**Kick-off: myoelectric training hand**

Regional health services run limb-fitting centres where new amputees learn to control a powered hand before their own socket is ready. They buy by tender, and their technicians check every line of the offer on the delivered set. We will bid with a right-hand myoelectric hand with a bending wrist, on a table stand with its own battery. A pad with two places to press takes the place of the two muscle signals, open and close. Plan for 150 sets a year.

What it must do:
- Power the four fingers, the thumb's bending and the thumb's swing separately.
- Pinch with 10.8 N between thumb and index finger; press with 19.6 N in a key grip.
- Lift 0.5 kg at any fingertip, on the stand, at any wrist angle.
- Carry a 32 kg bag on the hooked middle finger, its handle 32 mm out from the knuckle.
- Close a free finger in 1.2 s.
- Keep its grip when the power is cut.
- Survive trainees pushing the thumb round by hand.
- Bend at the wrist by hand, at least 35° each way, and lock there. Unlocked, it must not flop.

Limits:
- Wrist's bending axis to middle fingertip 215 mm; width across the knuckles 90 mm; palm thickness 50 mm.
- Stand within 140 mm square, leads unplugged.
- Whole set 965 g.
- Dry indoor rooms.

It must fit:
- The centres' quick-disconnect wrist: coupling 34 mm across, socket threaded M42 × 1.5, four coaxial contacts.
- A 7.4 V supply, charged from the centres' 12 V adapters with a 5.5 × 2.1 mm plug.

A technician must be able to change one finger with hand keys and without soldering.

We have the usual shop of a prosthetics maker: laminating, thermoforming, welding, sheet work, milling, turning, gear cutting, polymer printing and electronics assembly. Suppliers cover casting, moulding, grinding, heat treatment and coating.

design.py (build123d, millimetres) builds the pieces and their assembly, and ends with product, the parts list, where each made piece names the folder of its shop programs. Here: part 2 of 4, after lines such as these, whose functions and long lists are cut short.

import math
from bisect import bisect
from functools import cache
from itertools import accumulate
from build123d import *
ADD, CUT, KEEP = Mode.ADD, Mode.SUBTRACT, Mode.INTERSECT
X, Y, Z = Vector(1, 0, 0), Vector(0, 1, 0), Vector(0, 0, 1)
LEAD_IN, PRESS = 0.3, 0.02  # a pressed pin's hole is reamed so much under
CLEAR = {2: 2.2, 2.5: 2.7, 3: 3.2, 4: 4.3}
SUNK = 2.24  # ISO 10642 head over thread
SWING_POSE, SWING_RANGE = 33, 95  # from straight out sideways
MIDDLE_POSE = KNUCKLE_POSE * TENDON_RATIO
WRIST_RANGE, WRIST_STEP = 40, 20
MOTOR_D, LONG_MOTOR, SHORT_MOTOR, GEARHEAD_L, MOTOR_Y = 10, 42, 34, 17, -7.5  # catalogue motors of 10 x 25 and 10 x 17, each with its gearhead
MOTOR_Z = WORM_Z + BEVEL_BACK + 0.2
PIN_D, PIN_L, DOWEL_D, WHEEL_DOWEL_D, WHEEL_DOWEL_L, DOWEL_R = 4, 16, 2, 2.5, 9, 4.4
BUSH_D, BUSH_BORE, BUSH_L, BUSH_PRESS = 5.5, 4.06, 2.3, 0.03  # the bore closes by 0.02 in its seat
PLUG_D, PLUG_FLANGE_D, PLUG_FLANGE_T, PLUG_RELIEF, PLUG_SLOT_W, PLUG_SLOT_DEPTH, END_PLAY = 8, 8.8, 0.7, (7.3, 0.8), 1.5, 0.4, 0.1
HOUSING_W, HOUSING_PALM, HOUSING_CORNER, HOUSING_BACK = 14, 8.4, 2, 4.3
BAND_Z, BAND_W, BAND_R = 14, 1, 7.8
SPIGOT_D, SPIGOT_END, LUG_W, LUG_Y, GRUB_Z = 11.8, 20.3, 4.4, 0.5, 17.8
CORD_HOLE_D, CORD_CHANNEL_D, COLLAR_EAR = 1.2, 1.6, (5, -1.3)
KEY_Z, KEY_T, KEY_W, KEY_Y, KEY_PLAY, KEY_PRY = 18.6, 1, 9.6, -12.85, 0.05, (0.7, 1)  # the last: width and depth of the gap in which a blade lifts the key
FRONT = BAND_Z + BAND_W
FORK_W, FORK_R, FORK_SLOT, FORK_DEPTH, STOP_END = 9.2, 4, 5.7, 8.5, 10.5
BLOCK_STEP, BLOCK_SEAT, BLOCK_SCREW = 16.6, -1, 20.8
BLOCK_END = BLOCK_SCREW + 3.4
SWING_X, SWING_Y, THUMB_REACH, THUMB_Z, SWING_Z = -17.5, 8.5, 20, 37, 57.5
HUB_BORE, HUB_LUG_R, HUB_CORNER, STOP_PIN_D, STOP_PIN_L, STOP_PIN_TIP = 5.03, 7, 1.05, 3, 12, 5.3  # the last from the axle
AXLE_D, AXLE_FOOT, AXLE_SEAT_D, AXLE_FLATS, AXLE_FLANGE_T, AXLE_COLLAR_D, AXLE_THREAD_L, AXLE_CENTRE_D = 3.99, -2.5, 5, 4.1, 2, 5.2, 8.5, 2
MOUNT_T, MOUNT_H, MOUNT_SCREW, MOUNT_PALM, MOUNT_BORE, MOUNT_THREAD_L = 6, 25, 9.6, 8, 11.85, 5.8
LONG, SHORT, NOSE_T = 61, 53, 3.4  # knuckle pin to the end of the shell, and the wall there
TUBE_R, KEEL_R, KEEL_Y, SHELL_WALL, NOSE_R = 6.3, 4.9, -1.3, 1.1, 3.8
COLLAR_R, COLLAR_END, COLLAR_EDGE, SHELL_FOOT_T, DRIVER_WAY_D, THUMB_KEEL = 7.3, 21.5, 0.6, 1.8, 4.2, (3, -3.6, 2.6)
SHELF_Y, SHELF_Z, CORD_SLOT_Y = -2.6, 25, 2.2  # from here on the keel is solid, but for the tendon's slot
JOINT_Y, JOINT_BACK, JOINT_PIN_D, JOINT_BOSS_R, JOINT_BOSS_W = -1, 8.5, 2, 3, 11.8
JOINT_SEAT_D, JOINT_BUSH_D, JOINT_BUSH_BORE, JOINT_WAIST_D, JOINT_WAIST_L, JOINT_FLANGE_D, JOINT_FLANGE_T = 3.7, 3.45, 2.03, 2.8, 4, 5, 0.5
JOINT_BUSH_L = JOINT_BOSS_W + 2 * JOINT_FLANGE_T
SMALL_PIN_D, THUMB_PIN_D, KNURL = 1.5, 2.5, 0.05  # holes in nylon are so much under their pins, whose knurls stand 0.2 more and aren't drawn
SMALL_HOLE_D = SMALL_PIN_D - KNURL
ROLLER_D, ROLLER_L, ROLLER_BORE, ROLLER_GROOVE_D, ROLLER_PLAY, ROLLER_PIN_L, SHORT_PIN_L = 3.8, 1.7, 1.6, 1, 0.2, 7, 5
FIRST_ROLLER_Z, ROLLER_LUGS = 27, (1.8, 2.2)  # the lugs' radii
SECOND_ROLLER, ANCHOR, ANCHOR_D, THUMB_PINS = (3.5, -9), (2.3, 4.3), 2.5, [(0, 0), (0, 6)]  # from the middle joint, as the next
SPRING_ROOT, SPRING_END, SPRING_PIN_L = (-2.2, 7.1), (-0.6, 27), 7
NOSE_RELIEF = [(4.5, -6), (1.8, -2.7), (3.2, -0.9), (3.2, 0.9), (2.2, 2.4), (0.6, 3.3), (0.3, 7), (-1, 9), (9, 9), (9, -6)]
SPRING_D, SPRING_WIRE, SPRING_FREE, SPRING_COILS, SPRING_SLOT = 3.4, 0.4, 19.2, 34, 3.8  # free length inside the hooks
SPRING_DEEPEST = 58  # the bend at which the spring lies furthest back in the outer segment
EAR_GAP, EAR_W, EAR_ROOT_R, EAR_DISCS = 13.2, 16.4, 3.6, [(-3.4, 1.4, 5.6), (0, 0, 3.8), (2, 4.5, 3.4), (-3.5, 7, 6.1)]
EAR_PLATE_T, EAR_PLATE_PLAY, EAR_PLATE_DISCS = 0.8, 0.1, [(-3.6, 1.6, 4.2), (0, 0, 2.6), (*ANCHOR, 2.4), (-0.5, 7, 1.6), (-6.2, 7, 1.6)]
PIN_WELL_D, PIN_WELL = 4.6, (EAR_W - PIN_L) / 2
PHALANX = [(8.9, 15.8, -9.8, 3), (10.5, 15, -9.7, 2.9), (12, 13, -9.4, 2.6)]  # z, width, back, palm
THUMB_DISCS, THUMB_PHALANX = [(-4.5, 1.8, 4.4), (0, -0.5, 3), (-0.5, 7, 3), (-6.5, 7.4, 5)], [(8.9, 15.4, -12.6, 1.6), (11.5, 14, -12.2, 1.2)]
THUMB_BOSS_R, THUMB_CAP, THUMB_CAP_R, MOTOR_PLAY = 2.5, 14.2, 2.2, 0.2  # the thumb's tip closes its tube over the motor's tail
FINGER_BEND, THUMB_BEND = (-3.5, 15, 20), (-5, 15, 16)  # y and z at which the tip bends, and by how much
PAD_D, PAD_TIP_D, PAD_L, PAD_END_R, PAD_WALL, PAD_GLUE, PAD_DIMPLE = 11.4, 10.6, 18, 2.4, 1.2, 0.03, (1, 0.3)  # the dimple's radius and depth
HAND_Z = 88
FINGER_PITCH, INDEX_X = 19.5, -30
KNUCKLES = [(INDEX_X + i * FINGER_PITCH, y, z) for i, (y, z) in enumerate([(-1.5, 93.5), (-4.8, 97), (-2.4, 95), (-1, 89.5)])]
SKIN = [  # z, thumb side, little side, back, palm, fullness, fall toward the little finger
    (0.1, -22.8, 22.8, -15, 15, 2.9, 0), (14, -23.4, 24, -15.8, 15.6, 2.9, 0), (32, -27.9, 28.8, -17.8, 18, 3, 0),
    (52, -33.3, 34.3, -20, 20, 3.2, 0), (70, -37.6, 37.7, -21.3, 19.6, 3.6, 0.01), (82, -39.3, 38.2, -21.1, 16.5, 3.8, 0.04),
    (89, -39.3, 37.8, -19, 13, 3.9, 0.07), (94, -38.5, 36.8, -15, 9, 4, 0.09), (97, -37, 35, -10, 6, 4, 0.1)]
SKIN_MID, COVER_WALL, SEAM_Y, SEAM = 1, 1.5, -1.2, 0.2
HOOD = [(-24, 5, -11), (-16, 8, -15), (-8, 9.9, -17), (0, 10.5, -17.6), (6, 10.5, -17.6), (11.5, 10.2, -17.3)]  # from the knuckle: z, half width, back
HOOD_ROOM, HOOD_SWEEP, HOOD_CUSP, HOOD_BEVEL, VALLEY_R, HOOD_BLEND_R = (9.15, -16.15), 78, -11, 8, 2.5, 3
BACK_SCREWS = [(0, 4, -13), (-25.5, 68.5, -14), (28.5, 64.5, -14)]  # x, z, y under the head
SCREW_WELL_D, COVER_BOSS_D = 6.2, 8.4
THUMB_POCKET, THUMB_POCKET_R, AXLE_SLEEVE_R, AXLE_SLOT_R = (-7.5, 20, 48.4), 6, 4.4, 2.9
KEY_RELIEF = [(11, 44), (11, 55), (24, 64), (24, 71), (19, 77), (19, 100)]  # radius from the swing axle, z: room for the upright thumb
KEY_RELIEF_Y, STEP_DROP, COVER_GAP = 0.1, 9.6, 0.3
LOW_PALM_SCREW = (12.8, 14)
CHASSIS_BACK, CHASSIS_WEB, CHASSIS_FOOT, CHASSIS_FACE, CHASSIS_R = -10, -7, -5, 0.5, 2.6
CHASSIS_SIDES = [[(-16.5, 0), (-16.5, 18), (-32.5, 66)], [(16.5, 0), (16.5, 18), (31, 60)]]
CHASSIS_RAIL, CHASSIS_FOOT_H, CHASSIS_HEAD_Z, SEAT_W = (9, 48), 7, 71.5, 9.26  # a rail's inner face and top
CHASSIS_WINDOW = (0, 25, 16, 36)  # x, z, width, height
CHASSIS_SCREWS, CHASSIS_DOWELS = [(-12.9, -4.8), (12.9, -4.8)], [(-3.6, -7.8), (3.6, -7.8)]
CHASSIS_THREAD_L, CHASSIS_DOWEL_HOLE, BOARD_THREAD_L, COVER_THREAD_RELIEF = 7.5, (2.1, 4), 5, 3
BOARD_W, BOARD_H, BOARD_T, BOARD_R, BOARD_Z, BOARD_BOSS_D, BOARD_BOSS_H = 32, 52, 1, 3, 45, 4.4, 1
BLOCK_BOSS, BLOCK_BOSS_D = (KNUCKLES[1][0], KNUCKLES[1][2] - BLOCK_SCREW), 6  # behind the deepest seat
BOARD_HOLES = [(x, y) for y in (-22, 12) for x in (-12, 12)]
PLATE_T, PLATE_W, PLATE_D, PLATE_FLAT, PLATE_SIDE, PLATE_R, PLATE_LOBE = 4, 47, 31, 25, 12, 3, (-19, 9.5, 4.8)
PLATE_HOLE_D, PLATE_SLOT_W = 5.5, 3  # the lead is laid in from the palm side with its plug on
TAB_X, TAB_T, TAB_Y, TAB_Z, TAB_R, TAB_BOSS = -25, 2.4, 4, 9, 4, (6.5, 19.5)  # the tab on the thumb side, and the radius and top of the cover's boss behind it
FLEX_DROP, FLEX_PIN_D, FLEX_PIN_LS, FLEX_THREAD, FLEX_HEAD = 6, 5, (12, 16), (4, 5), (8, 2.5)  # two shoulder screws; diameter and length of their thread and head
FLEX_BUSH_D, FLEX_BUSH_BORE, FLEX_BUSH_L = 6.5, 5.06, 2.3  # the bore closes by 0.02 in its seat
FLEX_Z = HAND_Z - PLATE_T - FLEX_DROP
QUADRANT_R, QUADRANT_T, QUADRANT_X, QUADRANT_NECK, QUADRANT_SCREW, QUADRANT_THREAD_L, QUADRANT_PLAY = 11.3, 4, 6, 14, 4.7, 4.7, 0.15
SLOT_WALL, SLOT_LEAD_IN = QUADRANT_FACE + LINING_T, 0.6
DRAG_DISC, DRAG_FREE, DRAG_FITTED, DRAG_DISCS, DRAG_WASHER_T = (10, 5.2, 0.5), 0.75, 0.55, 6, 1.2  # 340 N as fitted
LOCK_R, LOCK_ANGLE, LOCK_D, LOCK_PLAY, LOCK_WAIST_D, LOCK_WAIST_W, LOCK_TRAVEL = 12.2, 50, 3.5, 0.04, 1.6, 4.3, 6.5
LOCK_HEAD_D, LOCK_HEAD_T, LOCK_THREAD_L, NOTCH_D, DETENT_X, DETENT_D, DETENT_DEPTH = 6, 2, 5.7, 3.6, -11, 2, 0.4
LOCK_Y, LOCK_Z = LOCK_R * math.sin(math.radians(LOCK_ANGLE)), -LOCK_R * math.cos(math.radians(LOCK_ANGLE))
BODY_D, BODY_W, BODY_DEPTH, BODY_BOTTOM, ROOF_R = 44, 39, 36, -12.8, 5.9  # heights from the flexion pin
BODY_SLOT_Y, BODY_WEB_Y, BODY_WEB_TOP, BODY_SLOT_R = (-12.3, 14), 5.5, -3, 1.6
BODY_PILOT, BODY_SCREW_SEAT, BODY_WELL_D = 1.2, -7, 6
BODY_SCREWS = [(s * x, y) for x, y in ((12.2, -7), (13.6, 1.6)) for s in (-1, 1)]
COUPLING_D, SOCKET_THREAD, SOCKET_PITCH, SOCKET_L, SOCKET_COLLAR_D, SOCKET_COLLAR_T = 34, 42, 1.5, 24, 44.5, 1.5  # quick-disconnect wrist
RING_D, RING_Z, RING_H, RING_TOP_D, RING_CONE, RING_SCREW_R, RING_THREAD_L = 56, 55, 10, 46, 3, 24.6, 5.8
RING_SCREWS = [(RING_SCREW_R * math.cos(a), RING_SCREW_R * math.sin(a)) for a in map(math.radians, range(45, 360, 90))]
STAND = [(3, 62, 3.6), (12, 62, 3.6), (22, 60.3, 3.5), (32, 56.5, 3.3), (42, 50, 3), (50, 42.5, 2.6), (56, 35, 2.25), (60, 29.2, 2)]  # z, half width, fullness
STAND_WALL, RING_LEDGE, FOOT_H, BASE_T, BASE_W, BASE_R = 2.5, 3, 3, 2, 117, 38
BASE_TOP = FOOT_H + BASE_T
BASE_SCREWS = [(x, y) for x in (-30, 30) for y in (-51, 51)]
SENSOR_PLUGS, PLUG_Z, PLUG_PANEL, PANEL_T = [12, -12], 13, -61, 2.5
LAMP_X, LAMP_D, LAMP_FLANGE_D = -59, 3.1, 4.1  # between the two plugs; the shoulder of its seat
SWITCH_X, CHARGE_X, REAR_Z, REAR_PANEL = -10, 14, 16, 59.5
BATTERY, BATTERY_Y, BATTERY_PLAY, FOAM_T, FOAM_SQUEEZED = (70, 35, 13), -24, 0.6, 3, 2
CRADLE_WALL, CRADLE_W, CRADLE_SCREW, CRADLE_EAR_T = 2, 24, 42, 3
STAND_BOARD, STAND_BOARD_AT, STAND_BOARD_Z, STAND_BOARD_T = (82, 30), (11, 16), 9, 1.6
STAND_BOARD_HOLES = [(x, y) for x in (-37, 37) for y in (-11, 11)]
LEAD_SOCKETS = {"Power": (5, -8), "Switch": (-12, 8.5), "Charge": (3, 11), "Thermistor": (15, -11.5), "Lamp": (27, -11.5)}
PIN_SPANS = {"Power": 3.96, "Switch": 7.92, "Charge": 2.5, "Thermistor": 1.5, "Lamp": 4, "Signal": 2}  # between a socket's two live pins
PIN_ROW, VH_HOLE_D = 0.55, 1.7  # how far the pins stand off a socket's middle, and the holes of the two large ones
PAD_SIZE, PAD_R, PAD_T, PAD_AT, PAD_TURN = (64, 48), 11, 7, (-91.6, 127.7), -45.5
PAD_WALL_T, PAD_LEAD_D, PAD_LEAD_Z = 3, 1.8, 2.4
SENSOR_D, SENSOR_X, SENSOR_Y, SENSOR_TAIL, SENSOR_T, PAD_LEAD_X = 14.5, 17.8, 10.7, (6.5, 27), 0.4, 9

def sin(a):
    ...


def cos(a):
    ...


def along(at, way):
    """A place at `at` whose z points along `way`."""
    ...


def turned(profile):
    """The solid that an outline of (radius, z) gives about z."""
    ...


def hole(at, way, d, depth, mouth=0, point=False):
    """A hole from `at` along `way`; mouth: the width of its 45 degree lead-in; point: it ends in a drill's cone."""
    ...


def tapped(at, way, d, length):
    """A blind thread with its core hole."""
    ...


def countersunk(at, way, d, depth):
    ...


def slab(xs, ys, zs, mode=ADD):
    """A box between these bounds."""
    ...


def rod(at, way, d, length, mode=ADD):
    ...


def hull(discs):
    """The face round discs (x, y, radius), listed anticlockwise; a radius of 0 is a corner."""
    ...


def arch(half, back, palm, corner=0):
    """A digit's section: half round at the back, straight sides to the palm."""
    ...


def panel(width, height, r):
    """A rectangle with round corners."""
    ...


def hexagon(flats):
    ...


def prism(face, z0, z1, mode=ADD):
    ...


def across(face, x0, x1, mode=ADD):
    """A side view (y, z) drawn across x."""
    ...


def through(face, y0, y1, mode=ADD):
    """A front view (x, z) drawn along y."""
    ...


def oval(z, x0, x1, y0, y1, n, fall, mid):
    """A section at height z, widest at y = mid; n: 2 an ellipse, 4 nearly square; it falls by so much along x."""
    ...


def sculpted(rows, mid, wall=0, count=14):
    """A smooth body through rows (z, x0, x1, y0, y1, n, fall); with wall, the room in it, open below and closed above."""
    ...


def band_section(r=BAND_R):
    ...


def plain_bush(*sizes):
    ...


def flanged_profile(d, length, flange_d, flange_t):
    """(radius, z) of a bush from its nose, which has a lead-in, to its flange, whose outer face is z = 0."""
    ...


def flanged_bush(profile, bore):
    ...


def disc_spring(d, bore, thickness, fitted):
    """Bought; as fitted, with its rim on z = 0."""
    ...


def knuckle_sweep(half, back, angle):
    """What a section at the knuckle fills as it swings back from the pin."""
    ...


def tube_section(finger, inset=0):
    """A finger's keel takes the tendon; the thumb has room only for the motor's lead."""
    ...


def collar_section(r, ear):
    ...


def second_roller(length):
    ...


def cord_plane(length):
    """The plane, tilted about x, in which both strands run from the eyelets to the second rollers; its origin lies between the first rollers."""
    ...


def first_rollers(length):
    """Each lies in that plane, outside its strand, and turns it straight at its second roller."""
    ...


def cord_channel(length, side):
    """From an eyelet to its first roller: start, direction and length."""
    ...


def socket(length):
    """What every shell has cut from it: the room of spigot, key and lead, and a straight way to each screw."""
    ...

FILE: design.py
def motor_room(window):
    """A finger's inside past the first rollers: the motor, the way of its lead, and the tendon's slot."""
    with BuildSketch() as room:
        add(tube_section(True, SHELL_WALL))
        with Locations((0, SHELF_Y)):
            Rectangle(2 * TUBE_R, 2 * KEEL_R, align=(Align.CENTER, Align.MIN), mode=CUT)
        with Locations((0, MOTOR_Y)):
            Circle(MOTOR_D / 2 + MOTOR_PLAY)
            if window:
                Rectangle(2 * window, CORD_SLOT_Y - MOTOR_Y, align=(Align.CENTER, Align.MIN))
    return room.face()


def shell(length):
    """A finger's first segment: a tube round the motor, with a keel for the tendon. The collar slopes down to the palm, and braces the foot against a bag's weight."""
    z, window, (roller_y, roller_z), room = length - JOINT_BACK, ROLLER_L + ROLLER_PLAY, second_roller(length), ROLLER_D + 2 * ROLLER_PLAY
    slope = [(LUG_Y + 1.2, COLLAR_END), (HOUSING_PALM, FRONT + SHELL_FOOT_T), (HOUSING_PALM, COLLAR_END)]
    with BuildPart() as part:
        prism(band_section(COLLAR_R), FRONT, COLLAR_END)
        chamfer(part.edges().group_by(Axis.Z)[-1], COLLAR_EDGE)
        across(Face(Wire.make_polygon(slope)), -EAR_W, EAR_W, CUT)
        prism(tube_section(True), FRONT, length)
        fillet(part.edges().group_by(Axis.Z)[-1], NOSE_R)
        rod((-JOINT_BOSS_W / 2, JOINT_Y, z), X, 2 * JOINT_BOSS_R, JOINT_BOSS_W)
        rod((-ROLLER_PIN_L / 2, roller_y, roller_z), X, 2 * ROLLER_LUGS[1], ROLLER_PIN_L)
        for place in first_rollers(length):
            add(place * Solid.make_cylinder(ROLLER_LUGS[0], SHORT_PIN_L / 2))
        prism(tube_section(True, SHELL_WALL), FRONT, SHELF_Z, CUT)
        prism(motor_room(0), SHELF_Z, FIRST_ROLLER_Z + ROLLER_D / 2, CUT)
        prism(motor_room(window), FIRST_ROLLER_Z + ROLLER_D / 2, length - NOSE_T, CUT)
        socket(length)
        for side in (-1, 1):
            at, way, run = cord_channel(length, side)
            hole(at, way, CORD_CHANNEL_D, run - ROLLER_D / 2)
        add(cord_plane(length) * Box(EAR_W, ROLLER_L + 2 * ROLLER_PLAY, room + 0.4, mode=Mode.PRIVATE), mode=CUT)  # the first rollers go in from the sides
        for place in first_rollers(length):
            add(place * Cylinder(SMALL_HOLE_D / 2, SHORT_PIN_L + 2, mode=Mode.PRIVATE), mode=CUT)
        across(Pos(JOINT_Y, z) * Face(Wire.make_polygon(NOSE_RELIEF)), -EAR_W, EAR_W, CUT)
        slab((-window, window), (JOINT_Y, 10), (roller_z - room / 2 - 0.4, z), CUT)
        slab((-SPRING_SLOT / 2, SPRING_SLOT / 2), (JOINT_Y - 6, 10), (z, length), CUT)
        for y, at, d in ((JOINT_Y, z, JOINT_SEAT_D), (JOINT_Y + SPRING_ROOT[0], z + SPRING_ROOT[1], SMALL_HOLE_D), (roller_y, roller_z, SMALL_HOLE_D)):
            hole((-EAR_W, y, at), X, d, 2 * EAR_W)
    return part.part


def make_long_shell():
    return shell(LONG)


def make_short_shell():
    return shell(SHORT)


def make_thumb_shell():
    """It is open at its end, where the long motor runs on into the tip."""
    z = SHORT - JOINT_BACK
    with BuildPart() as part:
        prism(collar_section(COLLAR_R, COLLAR_R - COLLAR_EAR[0]), FRONT, COLLAR_END)
        slab((-LUG_W / 2 - 0.9, LUG_W / 2 + 0.9), (MOTOR_Y, LUG_Y + 1.4), (FRONT, COLLAR_END))
        chamfer(part.edges().group_by(Axis.Z)[-1], COLLAR_EDGE)
        prism(band_section(COLLAR_R), FRONT, FRONT + SHELL_FOOT_T)
        prism(tube_section(False), FRONT, SHORT)
        across(hull([(JOINT_Y + y, z + at, THUMB_BOSS_R) for y, at in THUMB_PINS]), -TUBE_R, TUBE_R)
        prism(tube_section(False, SHELL_WALL), FRONT, SHORT, CUT)
        socket(z / 2)
        for y, at in THUMB_PINS:
            hole((-EAR_W, JOINT_Y + y, z + at), X, THUMB_PIN_D - KNURL, 2 * EAR_W)
    return part.part


def key_outline():
    with BuildSketch() as outline:
        with Locations((0, MOTOR_Y)):
            Circle(COLLAR_R + 0.1)
        with Locations((0, KEY_Y)):
            Rectangle(KEY_W, 5, align=(Align.CENTER, Align.MAX), mode=KEEP)
    return outline.face()


def make_shell_key():
    """The second bright band: it passes through the collar into the spigot's slot."""
    with BuildPart() as part:
        prism(key_outline(), 0, KEY_T)
    return part.part


def joint_bush_profile():
    return flanged_profile(JOINT_BUSH_D, JOINT_BUSH_L - JOINT_FLANGE_T, JOINT_FLANGE_D, JOINT_FLANGE_T)


def make_joint_bush():
    """One reamed bore right across the joint. It is set in epoxy on a jig, in seats with room for the nylon's scatter, so nothing tilts or squeezes it. Its waist clears motor and tendon."""
    with BuildPart() as part:
        add(flanged_bush(joint_bush_profile(), JOINT_BUSH_BORE))
        with Locations((0, 0, (JOINT_BUSH_L - JOINT_WAIST_L) / 2)):
            add(tube(JOINT_FLANGE_D, JOINT_WAIST_D, JOINT_WAIST_L), mode=CUT)
    return part.part


def make_tendon_roller():
    """Each strand has its own two, and runs in their round grooves."""
    with BuildPart() as part:
        rod((0, 0, 0), Z, ROLLER_D, ROLLER_L)
        with Locations((0, 0, ROLLER_L / 2)):
            Torus(ROLLER_D / 2, ROLLER_GROOVE_D / 2, mode=CUT)
        hole((0, 0, 0), Z, ROLLER_BORE, ROLLER_L)
    return part.part


EAR_PINS = [((0, 0), JOINT_PIN_D), (ANCHOR, ANCHOR_D)]


def ear_plate_outline(grow=0):
    return hull([(y, z, r + grow) for y, z, r in EAR_PLATE_DISCS])


def make_ear_plate():
    """Bonded in an ear, it holds the joint's pin and the tendon's: a stall's 210 N bears on steel with 65 MPa, and the bond passes only the tip's moment, with 2.5 MPa."""
    with BuildPart() as part:
        prism(ear_plate_outline(), 0, EAR_PLATE_T)
        for at, d in EAR_PINS:
            hole((*at, 0), Z, d - PRESS, EAR_PLATE_T)
    return part.part


def pad_place(bend):
    return Pos(0, *bend[:2]) * Rot(-bend[2], 0, 0)


def thimble(inset):
    """The fingertip, or with an inset the peg under its pad."""
    with BuildPart() as part:
        Cone(PAD_D / 2 - inset, PAD_TIP_D / 2 - inset, PAD_L - inset, align=(Align.CENTER, Align.CENTER, Align.MIN))
        fillet(part.edges().group_by(Axis.Z)[-1], PAD_END_R - inset)
        if not inset:
            add(turned([(0, PAD_L - PAD_DIMPLE[1]), (PAD_DIMPLE[0], PAD_L), (0, PAD_L)]), mode=CUT)
    return part.part


def phalanx(bend, rows, fullness, discs, root_r):
    """The body of an outer segment, from the pin of its joint: two ears that wrap the shell's nose, the neck and the pad's peg."""
    with BuildPart() as part:
        sections = [oval(z, -w / 2, w / 2, y0, y1, fullness - 0.6 * k, 0, bend[0]) for k, (z, w, y0, y1) in enumerate(rows)]
        add(Solid.make_loft([*sections, pad_place(bend) * oval(0, -PAD_D / 2, PAD_D / 2, -PAD_D / 2, PAD_D / 2, 2, 0, 0)]))
        add(pad_place(bend) * thimble(PAD_WALL))
        with BuildPart() as ears:
            across(hull(discs), -EAR_W / 2, EAR_W / 2)
            fillet(ears.edges().group_by(Axis.X)[0] + ears.edges().group_by(Axis.X)[-1], 1)
            through(Face(Wire.make_polygon([(-9, -9), (9, -9), (9, 8), (6, 13), (-6, 13), (-9, 8)])), -20, 20, KEEP)
            through(Pos(0, rows[0][0] + 0.1 - EAR_W) * panel(EAR_GAP, 2 * EAR_W, root_r), -20, 20, CUT)
        for side in (-1, 1):
            hole((side * EAR_W / 2, 0, 0), X * -side, PIN_WELL_D, PIN_WELL)
    return part.part


def make_outer_segment():
    with BuildPart() as part:
        add(phalanx(FINGER_BEND, PHALANX, 3.6, EAR_DISCS, EAR_ROOT_R))
        across(ear_plate_outline(EAR_PLATE_PLAY), -EAR_GAP / 2 - EAR_PLATE_T, EAR_GAP / 2 + EAR_PLATE_T, CUT)
        # The spring's tunnel fans out over all that the spring sweeps, and shows as a slot on the back
        end, roots = Vector(0, *SPRING_END), [Vector(0, *SPRING_ROOT).rotate(Axis.X, angle) for angle in (0, SPRING_DEEPEST)]
        for root in roots:
            way = (root - end).normalized()
            hole(end - way * SPRING_SLOT / 2, way, SPRING_SLOT, SPRING_END[1])
        across(Face(Wire.make_polygon([(at.Y, at.Z) for at in (end, *roots[::-1])])), -SPRING_SLOT / 2, SPRING_SLOT / 2, CUT)
        slab((-SPRING_SLOT / 2, SPRING_SLOT / 2), (-12, -4), (8, 13.5), CUT)
        for at, d in [*((at, d + 0.3) for at, d in EAR_PINS), (SPRING_END, SMALL_HOLE_D)]:
            hole((-EAR_W, *at), X, d, 2 * EAR_W)
    return part.part


def make_thumb_tip():
    mouth, y = THUMB_PHALANX[0][0], MOTOR_Y - JOINT_Y
    with BuildPart() as part:
        rod((0, y, mouth + 0.2), Z, 2 * TUBE_R, THUMB_CAP - mouth - 0.2)
        fillet(part.edges().group_by(Axis.Z)[-1], THUMB_CAP_R)
        add(phalanx(THUMB_BEND, THUMB_PHALANX, 2.9, THUMB_DISCS, LEAD_IN))
        prism(Pos(0, -JOINT_Y) * tube_section(False, SHELL_WALL), 0, MOTOR_Z + LONG_MOTOR + MOTOR_PLAY - SHORT + JOINT_BACK, CUT)
        for at in THUMB_PINS:
            hole((-EAR_W, *at), X, THUMB_PIN_D - KNURL, 2 * EAR_W)
    return part.part


def make_tip_pad():
    with BuildPart() as part:
        add(thimble(0))
        add(thimble(PAD_WALL - PAD_GLUE), mode=CUT)
    return part.part


def spring_span(bend):
    """From the pin in the shell's nose to the pin in the outer segment, about the middle joint."""
    return Vector(0, *SPRING_ROOT), (Rot(-bend, 0, 0) * Pos(0, *SPRING_END)).position


SPRING_L = round((spring_span(MIDDLE_POSE)[1] - spring_span(MIDDLE_POSE)[0]).length + SMALL_PIN_D, 1)


def make_return_spring():
    return tube(SPRING_D, SPRING_D - 2 * SPRING_WIRE, SPRING_L)


# ---------------------------------------------------------------- palm
MOUNT_X = SWING_X + FRONT + MOUNT_T / 2
MOUNT_SCREWS = [(MOUNT_X, SWING_Z + s * MOUNT_SCREW) for s in (-1, 1)]
PALM_SCREWS = [*((x, z, SWING_Y + MOUNT_PALM) for x, z in MOUNT_SCREWS), (*LOW_PALM_SCREW, CHASSIS_FACE)]  # x, z, y of the face below
PALM_BOSS_T = 1.8
BOARD_Y = CHASSIS_BACK - BOARD_BOSS_H


def rounded(points, radius):
    """A face through these corners, each rounded by `radius`, or by its own if that is a list; 0 leaves it sharp."""
    with BuildSketch() as outline:
        Polygon(*points, align=None)
        for k, at in enumerate(points):
            if r := radius[k] if isinstance(radius, list) else radius:
                fillet(outline.vertices().sort_by_distance((*at, 0))[0], r)
    return outline.face()


def chassis_outline():
    left, right = CHASSIS_SIDES
    tops = [(x, z - BLOCK_STEP) for x, _, z in KNUCKLES]
    crest = [(right[-1][0], tops[-1][1])] + [(x + s * (FORK_W / 2 + 1.5), z) for x, z in tops[::-1] for s in (1, -1)][1:-1] + [(left[-1][0], tops[0][1])]
    points = [*right, *crest, *left[::-1]]
    return rounded(points, [0, 8, 8, 0.5] + [CHASSIS_R] * 6 + [0.5, 8, 8, 0])


def seat_outline(x, z):
    """Its flanks clock a knuckle block, whose step bears on the chassis' top edge."""
    return Pos(x, z - BLOCK_STEP) * panel(SEAT_W, 2 * (BLOCK_END - BLOCK_STEP + CHASSIS_R), CHASSIS_R)


def chassis_pocket():
    """Where the palm side is cut down to the web: between the two rails, and above them for the swing drive."""
    (leg, top), low, r = CHASSIS_RAIL, KNUCKLES[-1][2] - BLOCK_END - 1, CHASSIS_R
    points = [(-leg, CHASSIS_FOOT_H), (leg, CHASSIS_FOOT_H), (leg, top), (40, top), (40, low), (19, low), (12, CHASSIS_HEAD_Z - 0.5), (-18, CHASSIS_HEAD_Z - 0.5),
              (-22, CHASSIS_HEAD_Z - 5.5), (-40, CHASSIS_HEAD_Z - 5.5), (-40, top), (-leg, top)]
    return rounded(points, r)


def make_chassis():
    x, z, w, h = CHASSIS_WINDOW
    with BuildPart() as part:
        through(chassis_outline(), CHASSIS_BACK, CHASSIS_FACE)
        through(chassis_pocket(), CHASSIS_WEB, CHASSIS_FACE, CUT)
        slab((-CHASSIS_RAIL[0], CHASSIS_RAIL[0]), (CHASSIS_FOOT, CHASSIS_FACE), (0, CHASSIS_RAIL[1] / 2), CUT)
        through(Pos(x, z) * panel(w, h, CHASSIS_R), CHASSIS_BACK, CHASSIS_FACE, CUT)
        rod((BLOCK_BOSS[0], BOARD_Y, BLOCK_BOSS[1]), Y, BLOCK_BOSS_D, BOARD_BOSS_H)
        for x, y, z in KNUCKLES:
            through(seat_outline(x, z), y + BLOCK_SEAT, CHASSIS_FACE, CUT)
            hole((x, BOARD_Y, z - BLOCK_SCREW), Y, 3, 20)
        for x, z, _ in [*BACK_SCREWS, PALM_SCREWS[-1]]:
            hole((x, CHASSIS_BACK, z), Y, 3, 20)
        for x, z, _ in BACK_SCREWS[1:]:  # no thread where the seats break in
            hole((x, CHASSIS_FACE, z), -Y, CLEAR[3], COVER_THREAD_RELIEF, point=True)
        for x, z in MOUNT_SCREWS:
            countersunk((x, CHASSIS_BACK, z), Y, 3, 5)
        for x, y in BOARD_HOLES:
            rod((x, BOARD_Y, BOARD_Z + y), Y, BOARD_BOSS_D, BOARD_BOSS_H)
            tapped((x, BOARD_Y, BOARD_Z + y), Y, 2, BOARD_THREAD_L)
        hole((SWING_X, CHASSIS_FACE, THUMB_Z), -Y, STOP_PIN_D - PRESS, 20, LEAD_IN)
        for x, y in CHASSIS_SCREWS:
            tapped((x, y, 0), Z, 4, CHASSIS_THREAD_L)
        for x, y in CHASSIS_DOWELS:
            hole((x, y, 0), Z, *CHASSIS_DOWEL_HOLE, point=True)
    return part.part


@cache
def skin(wall=0):
    return sculpted(SKIN, SKIN_MID, wall)


def cover_boss(x, z, seat, head, way):
    """A screw's boss from the face that it bears on out to the skin; head: where the screw's head sits."""
    add((along((x, seat, z), way) * Solid.make_cylinder(COVER_BOSS_D / 2, 30)) & skin(COVER_WALL / 2))
    hole((x, head, z), way, SCREW_WELL_D, 30)
    hole((x, seat, z), way, CLEAR[3] + 0.2, 30)


def make_back_cover():
    with BuildPart() as part:
        add(skin())
        for at in KNUCKLES:  # the scalloped hoods
            add(Pos(*at) * Solid.make_loft([Pos(0, 0, z) * arch(w, y, 6).outer_wire() for z, w, y in HOOD]))
        nearest = lambda spots: [min(part.edges(), key=lambda edge: (edge @ 0.5 - Vector(at)).length) for at in spots]
        fillet(nearest(((a[0] + b[0]) / 2, HOOD_CUSP - 3, min(a[2], b[2]) + 6) for a, b in zip(KNUCKLES, KNUCKLES[1:])), VALLEY_R)
        fillet(nearest((x, y + HOOD_ROOM[1] - 1, z - 9) for x, y, z in KNUCKLES), HOOD_BLEND_R)
        add(skin(COVER_WALL), mode=CUT)
        for at in KNUCKLES:
            add(Pos(*at) * knuckle_sweep(*HOOD_ROOM, HOOD_SWEEP).fuse(Solid.extrude(arch(*HOOD_ROOM, 0), Z * 20)), mode=CUT)
            slab((at[0] - HOOD_ROOM[0] + 0.05, at[0] + HOOD_ROOM[0] - 0.05), (at[1] - 4, 10), (at[2] - 12, at[2] + 20), CUT)
        slab((KNUCKLES[0][0], KNUCKLES[-1][0]), (HOOD_CUSP, 30), (CHASSIS_HEAD_Z, 130), CUT)
        for (x, _, z), side in ((KNUCKLES[0], -1), (KNUCKLES[-1], 1)):
            lip = z + HOOD[-1][0] + 0.5
            across(Face(Wire.make_polygon([(-HOOD_BEVEL, lip), (0, lip - HOOD_BEVEL), (0, lip)])), *sorted((x, x + side * 15)), CUT)
        slab((-50, 50), (SEAM_Y - SEAM / 2, 30), (-5, 130), CUT)
        for x, z, head in BACK_SCREWS:
            cover_boss(x, z, CHASSIS_BACK, head, -Y)
        slab((-50, 50), (-30, 30), (-5, SKIN[0][0]), CUT)
    return part.part


def thumb_pocket(grow):
    x, z0, z1 = THUMB_POCKET
    return Pos(x + grow - 30, (z0 + z1) / 2) * panel(60, z1 - z0 + 2 * grow, THUMB_POCKET_R + grow)


def key_relief(grow):
    """What the upright thumb fills as it swings."""
    with BuildSketch(mode=Mode.PRIVATE) as outline:
        Polygon(*[(-r, z) for r, z in [*KEY_RELIEF, (40, KEY_RELIEF[-1][1]), (40, KEY_RELIEF[0][1])]], align=None)
        if grow:
            offset(amount=grow, kind=Kind.INTERSECTION)
    side = Plane.XZ * outline.face()
    past = Rot(0, 0, -SWING_RANGE) * Solid.extrude(side, Y * (PLUG_FLANGE_D / 2 + COVER_GAP - grow))
    swept = Solid.revolve(side, SWING_RANGE, Axis((0, 0, 0), -Z)).fuse(Solid.extrude(side, Y * (KEY_RELIEF_Y - grow - SWING_Y)), past)
    return Pos(SWING_X, SWING_Y) * swept


def tab_outline(grow=0):
    r = TAB_R + grow
    return hull([(TAB_Y, TAB_Z, r), (TAB_Y - r, -PLATE_T, 0), (TAB_Y + r, -PLATE_T, 0)])


def make_palm_cover():
    """Its shape, with a pocket and a hollow for the thumb and a step under each finger"""
    steps = [((x - FINGER_PITCH / 2 - 5 * (i == 0), x + FINGER_PITCH / 2 + 5 * (i == 3)), y + FORK_R + 0.5, z - STEP_DROP) for i, (x, y, z) in enumerate(KNUCKLES)]
    (boss_r, boss_top), foot, notch = TAB_BOSS, SKIN[0][0], HOUSING_W / 2 + COVER_GAP
    with BuildPart() as room:
        add(skin(COVER_WALL))
        through(thumb_pocket(COVER_WALL), -5, 30, CUT)
        add(key_relief(COVER_WALL), mode=CUT)
        for (x0, x1), y, z in steps:
            slab((x0 - COVER_WALL, x1 + COVER_WALL), (-30, 30), (z - COVER_WALL, 130), CUT)
    with BuildPart() as part:
        add(skin())
        add(room.part, mode=CUT)
        rod((SWING_X, SWING_Y, foot + 0.1), Z, 2 * AXLE_SLEEVE_R, THUMB_POCKET[1])
        with BuildPart() as boss:  # behind the wrist plate's tab, whose screw pins it
            across(hull([(TAB_Y, boss_top - boss_r, boss_r), (TAB_Y - boss_r, foot + 0.2, 0), (TAB_Y + boss_r, foot + 0.2, 0)]), TAB_X, SWING_X)
            fillet(boss.edges().group_by(Axis.X)[0].sort_by(Axis.Z)[1:], COVER_WALL)
        across(tab_outline(COVER_GAP), TAB_X - 1, TAB_X + TAB_T + COVER_GAP, CUT)
        slab((TAB_X - 1, TAB_X + TAB_T + COVER_GAP), (-5, TAB_Y), (0, TAB_Z + TAB_R + COVER_GAP), CUT)
        hole((TAB_X, TAB_Y, TAB_Z), X, CLEAR[3], SWING_X - TAB_X)
        through(thumb_pocket(0), -5, 30, CUT)
        add(key_relief(0), mode=CUT)
        through(offset(chassis_outline(), COVER_GAP, mode=Mode.PRIVATE).face(), -5, CHASSIS_FACE + COVER_GAP, CUT)
        prism(hull([(SWING_X, SWING_Y, AXLE_SLOT_R), (SWING_X - AXLE_SLOT_R, -5, 0), (SWING_X + AXLE_SLOT_R, -5, 0)]), -1, SWING_Z, CUT)
        for (x0, x1), y, z in steps:
            slab((x0, x1), (-30, 30), (z, 130), CUT)
        for (x, _, _), (_, y, z) in zip(KNUCKLES, steps):
            slab((x - notch, x + notch), (-30, y), (z - COVER_WALL - 0.1, 130), CUT)
        slab((-50, 50), (-30, SEAM_Y + SEAM / 2), (-5, 130), CUT)
        slab((THUMB_POCKET[0] - 1, THUMB_POCKET[0] + 3), (-5, 3), (THUMB_Z - 3, THUMB_Z + 4), CUT)  # the way of the thumb's lead
        for x, z, seat in PALM_SCREWS:
            cover_boss(x, z, seat, seat + PALM_BOSS_T, Y)
        band = BAND_R + COVER_GAP  # the bosses stand clear of the swing drive
        slab((SWING_X, SWING_X + FRONT + COVER_GAP), (SWING_Y, SWING_Y + HOUSING_PALM + COVER_GAP), (SWING_Z - band, SWING_Z + band), CUT)
    return part.part


def board(width, height, thickness, *holes):
    with BuildPart() as part:
        with BuildSketch():
            RectangleRounded(width, height, BOARD_R)
            for places, d in holes:
                with Locations(*places):
                    Circle(d / 2, mode=CUT)
        extrude(amount=thickness)
    return part.part


def make_hand_board():
    return board(BOARD_W, BOARD_H, BOARD_T, (BOARD_HOLES, CLEAR[2]))

# ---------------------------------------------------------------- wrist
QUADRANT_SCREWS = [(x, y) for x in (-QUADRANT_X, QUADRANT_X) for y in (-QUADRANT_SCREW, QUADRANT_SCREW)]


def plate_outline():
    w, d, flat, side = PLATE_W / 2, PLATE_D / 2, PLATE_FLAT / 2, PLATE_SIDE / 2
    r = PLATE_R
    return hull([(-flat + 1, r - d, r), (flat - 1, r - d, r), (w - r, 1 - side, r), (w - r, side, r), (flat, d - r, r), (-flat, d - r, r),
                 PLATE_LOBE, (TAB_X, TAB_Y + TAB_R, 0), (TAB_X, TAB_Y - TAB_R, 0), (r - w, 1 - side, r)])


def make_wrist_plate():
    with BuildPart() as part:
        prism(plate_outline(), -PLATE_T, 0)
        across(tab_outline(), TAB_X, TAB_X + TAB_T)
        hole((TAB_X, TAB_Y, TAB_Z), X, 3, TAB_T)
        hole((0, 0, 0), -Z, PLATE_HOLE_D, PLATE_T, LEAD_IN)
        slab((-PLATE_SLOT_W / 2, PLATE_SLOT_W / 2), (0, PLATE_D), (-PLATE_T, 0), CUT)
        hole((SWING_X, SWING_Y, 0), -Z, BUSH_D, PLATE_T, LEAD_IN)
        for x, y in QUADRANT_SCREWS:
            countersunk((x, y, 0), -Z, 2.5, PLATE_T)
        for x, y in CHASSIS_SCREWS:
            countersunk((x, y, -PLATE_T), Z, 4, PLATE_T)
        for x, y in CHASSIS_DOWELS:
            hole((x, y, 0), -Z, DOWEL_D - PRESS, PLATE_T)
    return part.part


def lock_notches():
    return [(LOCK_R * sin(a), -LOCK_R * cos(a)) for a in range(LOCK_ANGLE - WRIST_RANGE, LOCK_ANGLE + WRIST_RANGE + 1, WRIST_STEP)]


def quadrant_outline():
    first, last = LOCK_ANGLE - WRIST_RANGE - WRIST_STEP * 0.8, LOCK_ANGLE + WRIST_RANGE + WRIST_STEP * 0.8
    rim = [(QUADRANT_R * sin(a), -QUADRANT_R * cos(a)) for a in (first, LOCK_ANGLE, last)]
    with BuildSketch() as outline:
        with BuildLine():
            ThreePointArc(*rim)
            Polyline(rim[-1], (QUADRANT_NECK / 2, FLEX_DROP), (-QUADRANT_NECK / 2, FLEX_DROP), (-QUADRANT_NECK / 2, -2), rim[0])
        make_face()
    return outline.face()


def make_wrist_quadrant():
    """Five notches lock the wrist at every 20 degrees. A flexion pin is screwed home on its outer face."""
    with BuildPart() as part:
        prism(quadrant_outline(), 0, QUADRANT_T)
        hole((0, 0, 0), Z, FLEX_THREAD[0], QUADRANT_T)
        for at in lock_notches():
            hole((*at, QUADRANT_T), -Z, NOTCH_D, QUADRANT_T)
        for side in (-1, 1):
            tapped((side * QUADRANT_SCREW, FLEX_DROP, QUADRANT_T / 2), -Y, 2.5, QUADRANT_THREAD_L)
    return part.part


def body_plan():
    with BuildSketch() as plan:
        Circle(BODY_D / 2)
        Rectangle(BODY_W, BODY_DEPTH, mode=KEEP)
    return plan.face()


def pilot_outline():
    return Face(Wire.make_circle(COUPLING_D / 2 + 0.03))


def roof_outline():
    eave = BODY_DEPTH / 2 + 1
    low = (ROOF_R - eave * sin(WRIST_RANGE)) / cos(WRIST_RANGE)
    return hull([(0, 0, ROOF_R), (-eave, low, 0), (-eave, BODY_BOTTOM, 0), (eave, BODY_BOTTOM, 0), (eave, low, 0)])


def body_slot(web=True):
    """The way of the quadrants and the lead. A web stands between the quadrants, so that the lock bar is borne on both sides of each."""
    inner, (back, palm) = QUADRANT_X - QUADRANT_T / 2 - QUADRANT_PLAY, BODY_SLOT_Y
    half = [(SLOT_WALL, back), (SLOT_WALL, palm), *web * [(inner, palm), (inner, BODY_WEB_Y)]]
    return rounded([*half, *((-x, y) for x, y in half[::-1])], BODY_SLOT_R)


def make_wrist_body():
    """Its roof is the stop of the wrist plate, both ways."""
    with BuildPart() as part:
        prism(body_plan(), BODY_BOTTOM, ROOF_R + 1)
        across(roof_outline(), -BODY_D, BODY_D, KEEP)
        prism(body_slot(), BODY_BOTTOM, BODY_WEB_TOP, CUT)
        prism(body_slot(web=False), BODY_WEB_TOP, ROOF_R + 1, CUT)
        prism(pilot_outline(), BODY_BOTTOM, BODY_BOTTOM + BODY_PILOT, CUT)
        lead_in = [(SLOT_WALL, ROOF_R - SLOT_LEAD_IN), (SLOT_WALL + SLOT_LEAD_IN + 1, ROOF_R + 1)]
        through(Face(Wire.make_polygon([*lead_in, *((-x, z) for x, z in lead_in[::-1])])), -ROOF_R, ROOF_R, CUT)
        for side in (-1, 1):
            hole((side * BODY_W / 2, 0, 0), X * -side, FLEX_BUSH_D, BODY_W / 2, LEAD_IN)
            hole((side * BODY_W / 2, LOCK_Y, LOCK_Z), X * -side, LOCK_D, BODY_W / 2, LEAD_IN)
        hole((DETENT_X, BODY_DEPTH / 2, LOCK_Z), -Y, 3, BODY_DEPTH / 2 - LOCK_Y)
        for x, y in BODY_SCREWS:
            hole((x, y, BODY_BOTTOM), Z, CLEAR[3], 20)
            hole((x, y, BODY_SCREW_SEAT), Z, BODY_WELL_D, 20)
    return part.part


def make_wrist_bush():
    """Drawn in from the slot, until it is flush with the wall."""
    return plain_bush(FLEX_BUSH_D, FLEX_BUSH_BORE, FLEX_BUSH_L)


def flexion_pin(length):
    """Bought: a shoulder screw, whose shoulder stands on z = 0."""
    (d, thread), (head_d, head_h) = FLEX_THREAD, FLEX_HEAD
    r, head, top = FLEX_PIN_D / 2, head_d / 2, length + head_h
    with BuildPart() as part:
        add(turned([(0, -thread), (d / 2 - 0.4, -thread), (d / 2, 0.4 - thread), (d / 2, 0), (r - 0.1, 0), (r, 0.1), (r, length), (head, length), (head, top - LEAD_IN), (head - LEAD_IN, top), (0, top)]))
        prism(hexagon(3), top - 2, top, CUT)
    return part.part


def make_drag_spring():
    # Six of them pull the hand sideways by its pin, and its lining on the slot's wall: 340 N x (0.35 + 0.05 at the drag washer) x 3.9 mm = 0.53 Nm.
    # The unlocked hand's own weight asks 0.36 Nm with the forearm level. The pin's shoulder sets the force, and 0.2 of wear takes a sixth of it.
    return disc_spring(*DRAG_DISC, DRAG_FITTED)


LOCK_END = BODY_W / 2 + LOCK_TRAVEL
LOCK_WAISTS = [x + LOCK_TRAVEL for x in (-QUADRANT_X, QUADRANT_X)]
LOCK_DETENTS = [DETENT_X, DETENT_X + LOCK_TRAVEL]


def lock_profile(stock=0):
    r, head = (LOCK_D - LOCK_PLAY) / 2 + stock, -BODY_W / 2
    return [(LOCK_HEAD_D / 2 - LEAD_IN, head - LOCK_HEAD_T), (LOCK_HEAD_D / 2, head - LOCK_HEAD_T + LEAD_IN), (LOCK_HEAD_D / 2, head), (r, head), (r, LOCK_END - LEAD_IN), (r - LEAD_IN, LOCK_END)]


def waist_outline(z, r):
    """(radius, z) of a waist. Its coned shoulder leads as the bar locks, and draws a notch in from 7 degrees off."""
    low, high, root = z - LOCK_WAIST_W / 2, z + LOCK_WAIST_W / 2, LOCK_WAIST_D / 2
    return [(root, low), (r, low - (r - root)), (r, high), (root, high)]


def make_lock_bar():
    """Pushed across, its two waists let the quadrants pass."""
    profile, r = lock_profile(), (LOCK_D - LOCK_PLAY) / 2
    with BuildPart() as part:
        with BuildSketch(Plane.XZ):
            Polygon((0, profile[0][1]), *profile, (0, LOCK_END), align=None)
            for z in LOCK_WAISTS:
                Polygon(*waist_outline(z, LOCK_D), align=None, mode=CUT)
            with Locations(*[(r - DETENT_DEPTH + DETENT_D / 2, z) for z in LOCK_DETENTS]):
                Circle(DETENT_D / 2, mode=CUT)
        revolve(axis=Axis.Z)
        tapped((0, 0, LOCK_END), -Z, 2, LOCK_THREAD_L)
    return part.part


def ring_profile():
    mouth = SOCKET_COLLAR_D / 2 + 0.1
    return [(SOCKET_THREAD / 2, 0), (RING_D / 2 - 0.5, 0), (RING_D / 2, 0.5), (RING_D / 2, RING_H - RING_CONE), (RING_TOP_D / 2, RING_H),
            (mouth + LEAD_IN, RING_H), (mouth, RING_H - LEAD_IN), (mouth, RING_H - SOCKET_COLLAR_T), (SOCKET_THREAD / 2, RING_H - SOCKET_COLLAR_T)]


def make_wrist_ring():
    with BuildPart() as part:
        with BuildSketch(Plane.XZ):
            Polygon(*ring_profile(), align=None)
        revolve(axis=Axis.Z)
        for x, y in RING_SCREWS:
            tapped((x, y, 0), Z, 3, RING_THREAD_L)
    return part.part


COUPLING_TOP = FLEX_Z + BODY_BOTTOM + BODY_PILOT - RING_Z - RING_H


def make_wrist_socket():
    """Bought: the half of the quick wrist that stays in the ring, with its coaxial plug. z = 0 is its top."""
    with BuildPart() as part:
        rod((0, 0, 0), -Z, SOCKET_THREAD, SOCKET_L)
        rod((0, 0, 0), -Z, SOCKET_COLLAR_D, SOCKET_COLLAR_T)
        hole((0, 0, 0), -Z, COUPLING_D + 0.06, SOCKET_L - 4)
        rod((0, 0, -SOCKET_L - 3), Z, 7, 18)
    return part.part


def make_wrist_coupling():
    """Bought: the hand's half, with the ball catch, the index and four slip contacts."""
    with BuildPart() as part:
        rod((0, 0, COUPLING_TOP), -Z, COUPLING_D, COUPLING_TOP + SOCKET_L - 4.05)
        hole((0, 0, -8.9), -Z, 7.1, SOCKET_L)
        for x, y in BODY_SCREWS:
            hole((x, y, COUPLING_TOP), -Z, 3, 7)
    return part.part


# ---------------------------------------------------------------- stand and pad
SWITCH_HOLE, JACK_D, SOCKET_HOLE_D, INSERT_D, STANDOFF_D = (19.2, 12.9), 8, 6, 4, 4.2


@cache
def dome(wall=0):
    return sculpted([(z, -w, w, -w, w, n, 0) for z, w, n in STAND], 0, wall, 12)


def make_stand_shell():
    top, ledge = STAND[-1][0], RING_Z - RING_LEDGE
    with BuildPart() as part:
        add(dome())
        add(dome(STAND_WALL), mode=CUT)
        # Inside: the ring's seat, four screw posts and two flat panels
        with BuildPart(mode=Mode.PRIVATE) as inside:
            rod((0, 0, ledge), Z, RING_D + 5, top - ledge)
            for x, y in BASE_SCREWS:
                rod((x, y, BASE_TOP), Z, 8.5, 40)
            slab((PLUG_PANEL - 3, PLUG_PANEL + PANEL_T + 1.5), (-19, 19), (BASE_TOP + 1, PLUG_Z + 7))
            slab((-23, 23), (REAR_PANEL - PANEL_T, 70), (BASE_TOP + 1, REAR_Z + 10))
            add(dome(STAND_WALL / 2), mode=KEEP)
        add(inside.part)
        hole((0, 0, top), -Z, RING_D + 0.4, top - RING_Z)
        hole((0, 0, top), -Z, SOCKET_THREAD + 0.6, top - ledge)
        for x, y in RING_SCREWS:
            hole((x, y, RING_Z), -Z, CLEAR[3] + 0.2, RING_LEDGE)
        for x, y in BASE_SCREWS:
            hole((x, y, BASE_TOP), Z, INSERT_D, 6.5)
        for y in SENSOR_PLUGS:
            hole((PLUG_PANEL, y, PLUG_Z), -X, 9, 5)
            hole((PLUG_PANEL, y, PLUG_Z), X, SOCKET_HOLE_D + 0.2, 10)
        hole((LAMP_X, 0, PLUG_Z), -X, LAMP_D, 10)
        hole((LAMP_X, 0, PLUG_Z), X, LAMP_FLANGE_D, 10)
        slab((SWITCH_X - 11, SWITCH_X + 11), (REAR_PANEL, 70), (REAR_Z - 8, REAR_Z + 8), CUT)
        slab((SWITCH_X - SWITCH_HOLE[0] / 2, SWITCH_X + SWITCH_HOLE[0] / 2), (50, 70), (REAR_Z - SWITCH_HOLE[1] / 2, REAR_Z + SWITCH_HOLE[1] / 2), CUT)
        hole((CHARGE_X, REAR_PANEL, REAR_Z), Y, 11, 5)
        hole((CHARGE_X, REAR_PANEL, REAR_Z), -Y, JACK_D + 0.2, 10)
    return part.part


BOARD_STANDOFFS = [(STAND_BOARD_AT[0] + x, STAND_BOARD_AT[1] + y) for x, y in STAND_BOARD_HOLES]
CRADLE_STANDOFFS = [(s * CRADLE_SCREW, BATTERY_Y) for s in (-1, 1)]
STANDOFFS = BOARD_STANDOFFS + CRADLE_STANDOFFS


def base_outline():
    with BuildSketch() as outline:
        RectangleRounded(BASE_W, BASE_W, BASE_R)
        with Locations(*BASE_SCREWS):
            Circle(CLEAR[3] / 2 + 0.1, mode=CUT)
    return outline.face()


def make_base_plate():
    with BuildPart() as part:
        prism(base_outline(), 0, BASE_T)
        for x, y in STANDOFFS:
            hole((x, y, 0), Z, STANDOFF_D, BASE_T)
    return part.part


def make_battery_cradle():
    x, y = (size / 2 + BATTERY_PLAY for size in BATTERY[:2])
    height, seat, wall = BATTERY[2] + FOAM_SQUEEZED, STAND_BOARD_Z - BASE_TOP, CRADLE_WALL
    with BuildPart() as part:
        slab((-x - wall, x + wall), (-y - wall, y + wall), (0.5, height + wall))
        fillet(part.edges().filter_by(Axis.Z), wall)
        prism(hull([(-CRADLE_SCREW, 0, 4.5), (CRADLE_SCREW, 0, 4.5)]), seat, seat + CRADLE_EAR_T)
        slab((-x, x), (-y, y), (0, height), CUT)
        prism(panel(BATTERY[0] - 14, CRADLE_W, 4), height, height + wall, CUT)
        slab((22, 30), (y, y + wall), (0, height - 2), CUT)  # the way of the lead
        for side in (-1, 1):
            hole((side * CRADLE_SCREW, 0, seat), Z, CLEAR[3] + 0.2, CRADLE_EAR_T)
    return part.part


def make_stand_board():
    pins = [(x + s * PIN_SPANS[lead] / 2, y + PIN_ROW) for lead in ("Power", "Switch") for x, y in [LEAD_SOCKETS[lead]] for s in (-1, 1)]
    return board(*STAND_BOARD, STAND_BOARD_T, (STAND_BOARD_HOLES, CLEAR[3]), (pins, VH_HOLE_D))


def sensor_outline(grow=0):
    with BuildSketch() as outline:
        Circle(SENSOR_D / 2 + grow)
        Rectangle(SENSOR_TAIL[0] + 2 * grow, SENSOR_TAIL[1] + grow, align=(Align.CENTER, Align.MAX))
    return outline.face()


def make_sensor_pad():
    edge, tail = -PAD_SIZE[1] / 2, SENSOR_Y - SENSOR_TAIL[1]
    with BuildPart() as part:
        with BuildSketch():
            RectangleRounded(*PAD_SIZE, PAD_R)
        extrude(amount=PAD_T)
        fillet(part.edges().group_by(Axis.Z)[-1], 1)
        prism(panel(*(size - 2 * PAD_WALL_T for size in PAD_SIZE), PAD_R - PAD_WALL_T), 0, PAD_T - 2.5, CUT)
        for side in (-1, 1):
            prism(Pos(side * SENSOR_X, SENSOR_Y) * sensor_outline(0.2), PAD_T - SENSOR_T + 0.1, PAD_T, CUT)
            slab((side * SENSOR_X - 2.7, side * SENSOR_X + 2.7), (tail, tail + 2.4), (0, PAD_T), CUT)  # the solder tabs go down here
            hole((side * PAD_LEAD_X, edge, PAD_LEAD_Z), Y, PAD_LEAD_D + 0.6, PAD_WALL_T, LEAD_IN)
    return part.part


def make_force_sensor():
    with BuildPart() as part:
        prism(sensor_outline(), 0, SENSOR_T)
        slab((-2.2, 2.2), (0.4 - SENSOR_TAIL[1], 2 - SENSOR_TAIL[1]), (-5.6, 0))
    return part.part


# ---------------------------------------------------------------- bought parts
def tube(d, bore, length):
    with BuildPart() as part:
        rod((0, 0, 0), Z, d, length)
        hole((0, 0, 0), Z, bore, length)
    return part.part


def pin(d, length):
    with BuildPart() as part:
        rod((0, 0, 0), Z, d, length)
        chamfer(part.edges().filter_by(GeomType.CIRCLE), d / 10)
    return part.part


def screw(kind, d, length):
    """A socket screw whose shank points to -z."""
    r = d / 2
    head, key = {"cap": ({2: (1.9, 2), 2.5: (2.25, 2.5), 3: (2.75, 3)}.get(d), 0.8 * d), "button": ({2.5: (2.35, 1.4), 3: (2.85, 1.65)}.get(d), 0.65 * d),
                 "sunk": ((SUNK * r, 0), 0.62 * d), "set": ((r, 0), 0.45 * d)}[kind]
    w, h = head
    outline = {"cap": [(r, 0), (w, 0), (w, h - 0.2), (w - 0.2, h)], "button": [(r, 0), (w, 0), (w, 0.15 * h), (0.9 * w, 0.45 * h), (0.7 * w, 0.8 * h), (0.45 * w, h)],
               "sunk": [(r, r - w), (w, 0)], "set": [(r, 0)]}[kind]
    with BuildPart() as part:
        add(turned([(0, -length), (0.78 * r, -length), (r, 0.22 * r - length), *outline, (0, h)]))
        prism(hexagon(key), h - 0.4 * d, h, CUT)
    return part.part


def nut(d, flats, height):
    with BuildPart() as part:
        prism(hexagon(flats), 0, height)
        hole((0, 0, 0), Z, d, height)
    return part.part


def stepped(*steps):
    """A round part from (diameter, z0, z1) for each step."""
    with BuildPart() as part:
        for d, z0, z1 in steps:
            rod((0, 0, z0), Z, d, z1 - z0)
    return part.part


def block(*boxes, less=()):
    with BuildPart() as part:
        for bounds in boxes:
            slab(*bounds)
        for bounds in less:
            slab(*bounds, CUT)
    return part.part


def make_grommet():
    # Slit on one side to go round the lead
    r, lip = PLATE_HOLE_D / 2, PLATE_HOLE_D / 2 + 0.9
    with BuildPart() as part:
        with BuildSketch(Plane.XZ):
            Polygon((2.2, -PLATE_T - 0.8), (lip, -PLATE_T - 0.8), (lip, -PLATE_T), (r, -PLATE_T), (r, 0), (lip, 0), (lip, 0.8), (2.2, 0.8), (1.8, -PLATE_T / 2), align=None)
        revolve(axis=Axis.Z)
    return part.part


def make_cable_tie():
    with BuildPart() as part:
        rod((0, 0, 0), Z, PAD_LEAD_D + 1.6, 1.8)
        slab((1.2, 4.2), (-1.5, 1.5), (0, 3))
        hole((0, 0, 0), Z, PAD_LEAD_D, 1.8)
    return part.part


def make_insert():
    with BuildPart() as part:
        rod((0, 0, 0), -Z, INSERT_D, 4)
        hole((0, 0, 0), -Z, 3, 4)
    return part.part


def make_switch():
    with BuildPart() as part:
        slab((-10.5, 10.5), (-7.5, 7.5), (0, 2))
        slab((-9.5, 9.5), (-6.35, 6.35), (-11, 0))
        through(Face(Wire.make_polygon([(-8.3, 2), (8.3, 2), (8.3, 5.1), (-8.3, 3.1)])), -5, 5)
        for side in (-1, 1):
            slab((side * 3.1, side * 3.9), (-2.4, 2.4), (-17.1, -11))
            through(Face(Wire.make_polygon([(side * 9.4, -PANEL_T - 0.05), (side * 10.1, -PANEL_T - 0.05), (side * 9.4, -PANEL_T - 3)])), -2, 2)  # its catches
    return part.part


def make_charging_socket():
    with BuildPart() as part:
        add(stepped((10, 0, 2), (JACK_D, -8, 0), (6.5, -13, -8)))
        hole((0, 0, 2), -Z, 5.7, 11)
        rod((0, 0, -9), Z, 2.1, 10)
    return part.part


def make_lock_nut():
    with BuildPart() as part:
        prism(hexagon(8), 0, 4.7)
        add(turned([(0, 4.7), (3.75, 4.7), (3.75, 5.65), (3.2, 6.2), (0, 6.2)]))
        hole((0, 0, 0), Z, AXLE_SEAT_D, 6.2)
    return part.part


def make_lamp():
    with BuildPart() as part:
        add(stepped((3.8, 0, 1), (3, 1, 3.66)))
        with Locations((0, 0, 3.66)):
            Sphere(1.5)
        for side in (-1, 1):
            slab((side, side * 1.5), (-0.25, 0.25), (-4, 0))
    return part.part


def make_ball_plunger():
    with BuildPart() as part:
        rod((0, 0, 0), Z, 3, 6.6)
        with Locations((0, 0, 0.25)):
            Sphere(0.75)
        slab((-2, 2), (-0.2, 0.2), (6, 6.6), CUT)
    return part.part


def header(width, depth, height, mouth):
    """A socket that stands on a board, open at the top; mouth: the plug's width and depth, and how far it goes in."""
    w, d, deep = (v / 2 for v in mouth)
    return block(((-width / 2, width / 2), (-depth / 2, depth / 2), (0, height)), less=(((-w - 0.03, w + 0.03), (-d - 0.03, d + 0.03), (height - 2 * deep, height)),))


def header_plug(width, depth, height, mouth, grip):
    w, d, deep = (v / 2 for v in mouth)
    return block(((-w, w), (-d, d), (height - 2 * deep, height + 0.05)), ((-width / 2 + 0.2, width / 2 - 0.2), (-d, d), (height + 0.05, height + grip)))


# Width, depth, height and mouth of each socket
SH, PH, VH, MICRO_FIT = (4, 2.9, 4.3, (3, 1.9, 3)), (5.9, 4.5, 6, (4.7, 3.3, 4.5)), (7.9, 8.5, 9.4, (6.5, 6.5, 6)), (9.7, 7.4, 9.9, (6.8, 6.2, 7))
ZH, XH, PH_3, VH_3 = (4.5, 3.5, 4.5, (3.5, 2.5, 3.3)), (7.4, 5.75, 7, (5.7, 4.1, 5)), (7.9, 4.5, 6, (6.7, 3.3, 4.5)), (11.8, 8.5, 9.4, (10.4, 6.5, 6))
SH_GRIP, PH_GRIP, VH_GRIP, MICRO_FIT_GRIP, ZH_GRIP, XH_GRIP = 2, 2, 7, 7, 1.1, 2.8
LEAD_PLUGS = {"Power": (*VH, VH_GRIP), "Switch": (*VH_3, VH_GRIP), "Charge": (*XH, XH_GRIP), "Thermistor": (*ZH, ZH_GRIP), "Lamp": (*PH_3, PH_GRIP)}


def make_sensor_socket():
    with BuildPart() as part:
        add(stepped((8, 0, 0.8), (SOCKET_HOLE_D, -8, 0), (5.6, -15, -8)))
        hole((0, 0, 0.8), -Z, 3.5, 14)
    return part.part


def make_sensor_plug():
    """Bought: pin, neck, a grip with a band and a rounded shoulder, and the lead's sleeve."""
    with BuildPart() as part:
        add(stepped((7.6, 0.8, 9.5), (9.8, 9.5, 11.2), (9.4, 11.2, 18)))
        fillet(part.edges().group_by(Axis.Z)[-1], 1)
        rod((0, 0, 0.8), -Z, 3.5, 12.8)
        add(turned([(0, 18), (1.4, 18), (1.4, 20), (2, 28), (2, 36), (0, 36)]))
    return part.part


# ---------------------------------------------------------------- places
def flexed(angle):
    return Rot(-angle, 0, 0)


def crosswise(length):
    """Lays a pin along x, about its middle."""
    return Rot(0, 90, 0) * Pos(0, 0, -length / 2)


def point(place, *at):
    return tuple(round(v, 3) for v in (place * Pos(*at)).position)


def heading(place, *way):
    return tuple(round(v, 5) for v in ((place * Pos(*way)).position - place.position).normalized())


HAND = Pos(0, 0, HAND_Z)
SWING_HOUSING = HAND * Plane((SWING_X, SWING_Y, SWING_Z), x_dir=-Z, z_dir=X).location
OUTWARD = Vector(-cos(SWING_POSE), sin(SWING_POSE), 0)
THUMB_BASE = HAND * Plane(Vector(SWING_X, SWING_Y, THUMB_Z) + OUTWARD * THUMB_REACH, x_dir=Z.cross(OUTWARD), z_dir=OUTWARD).location
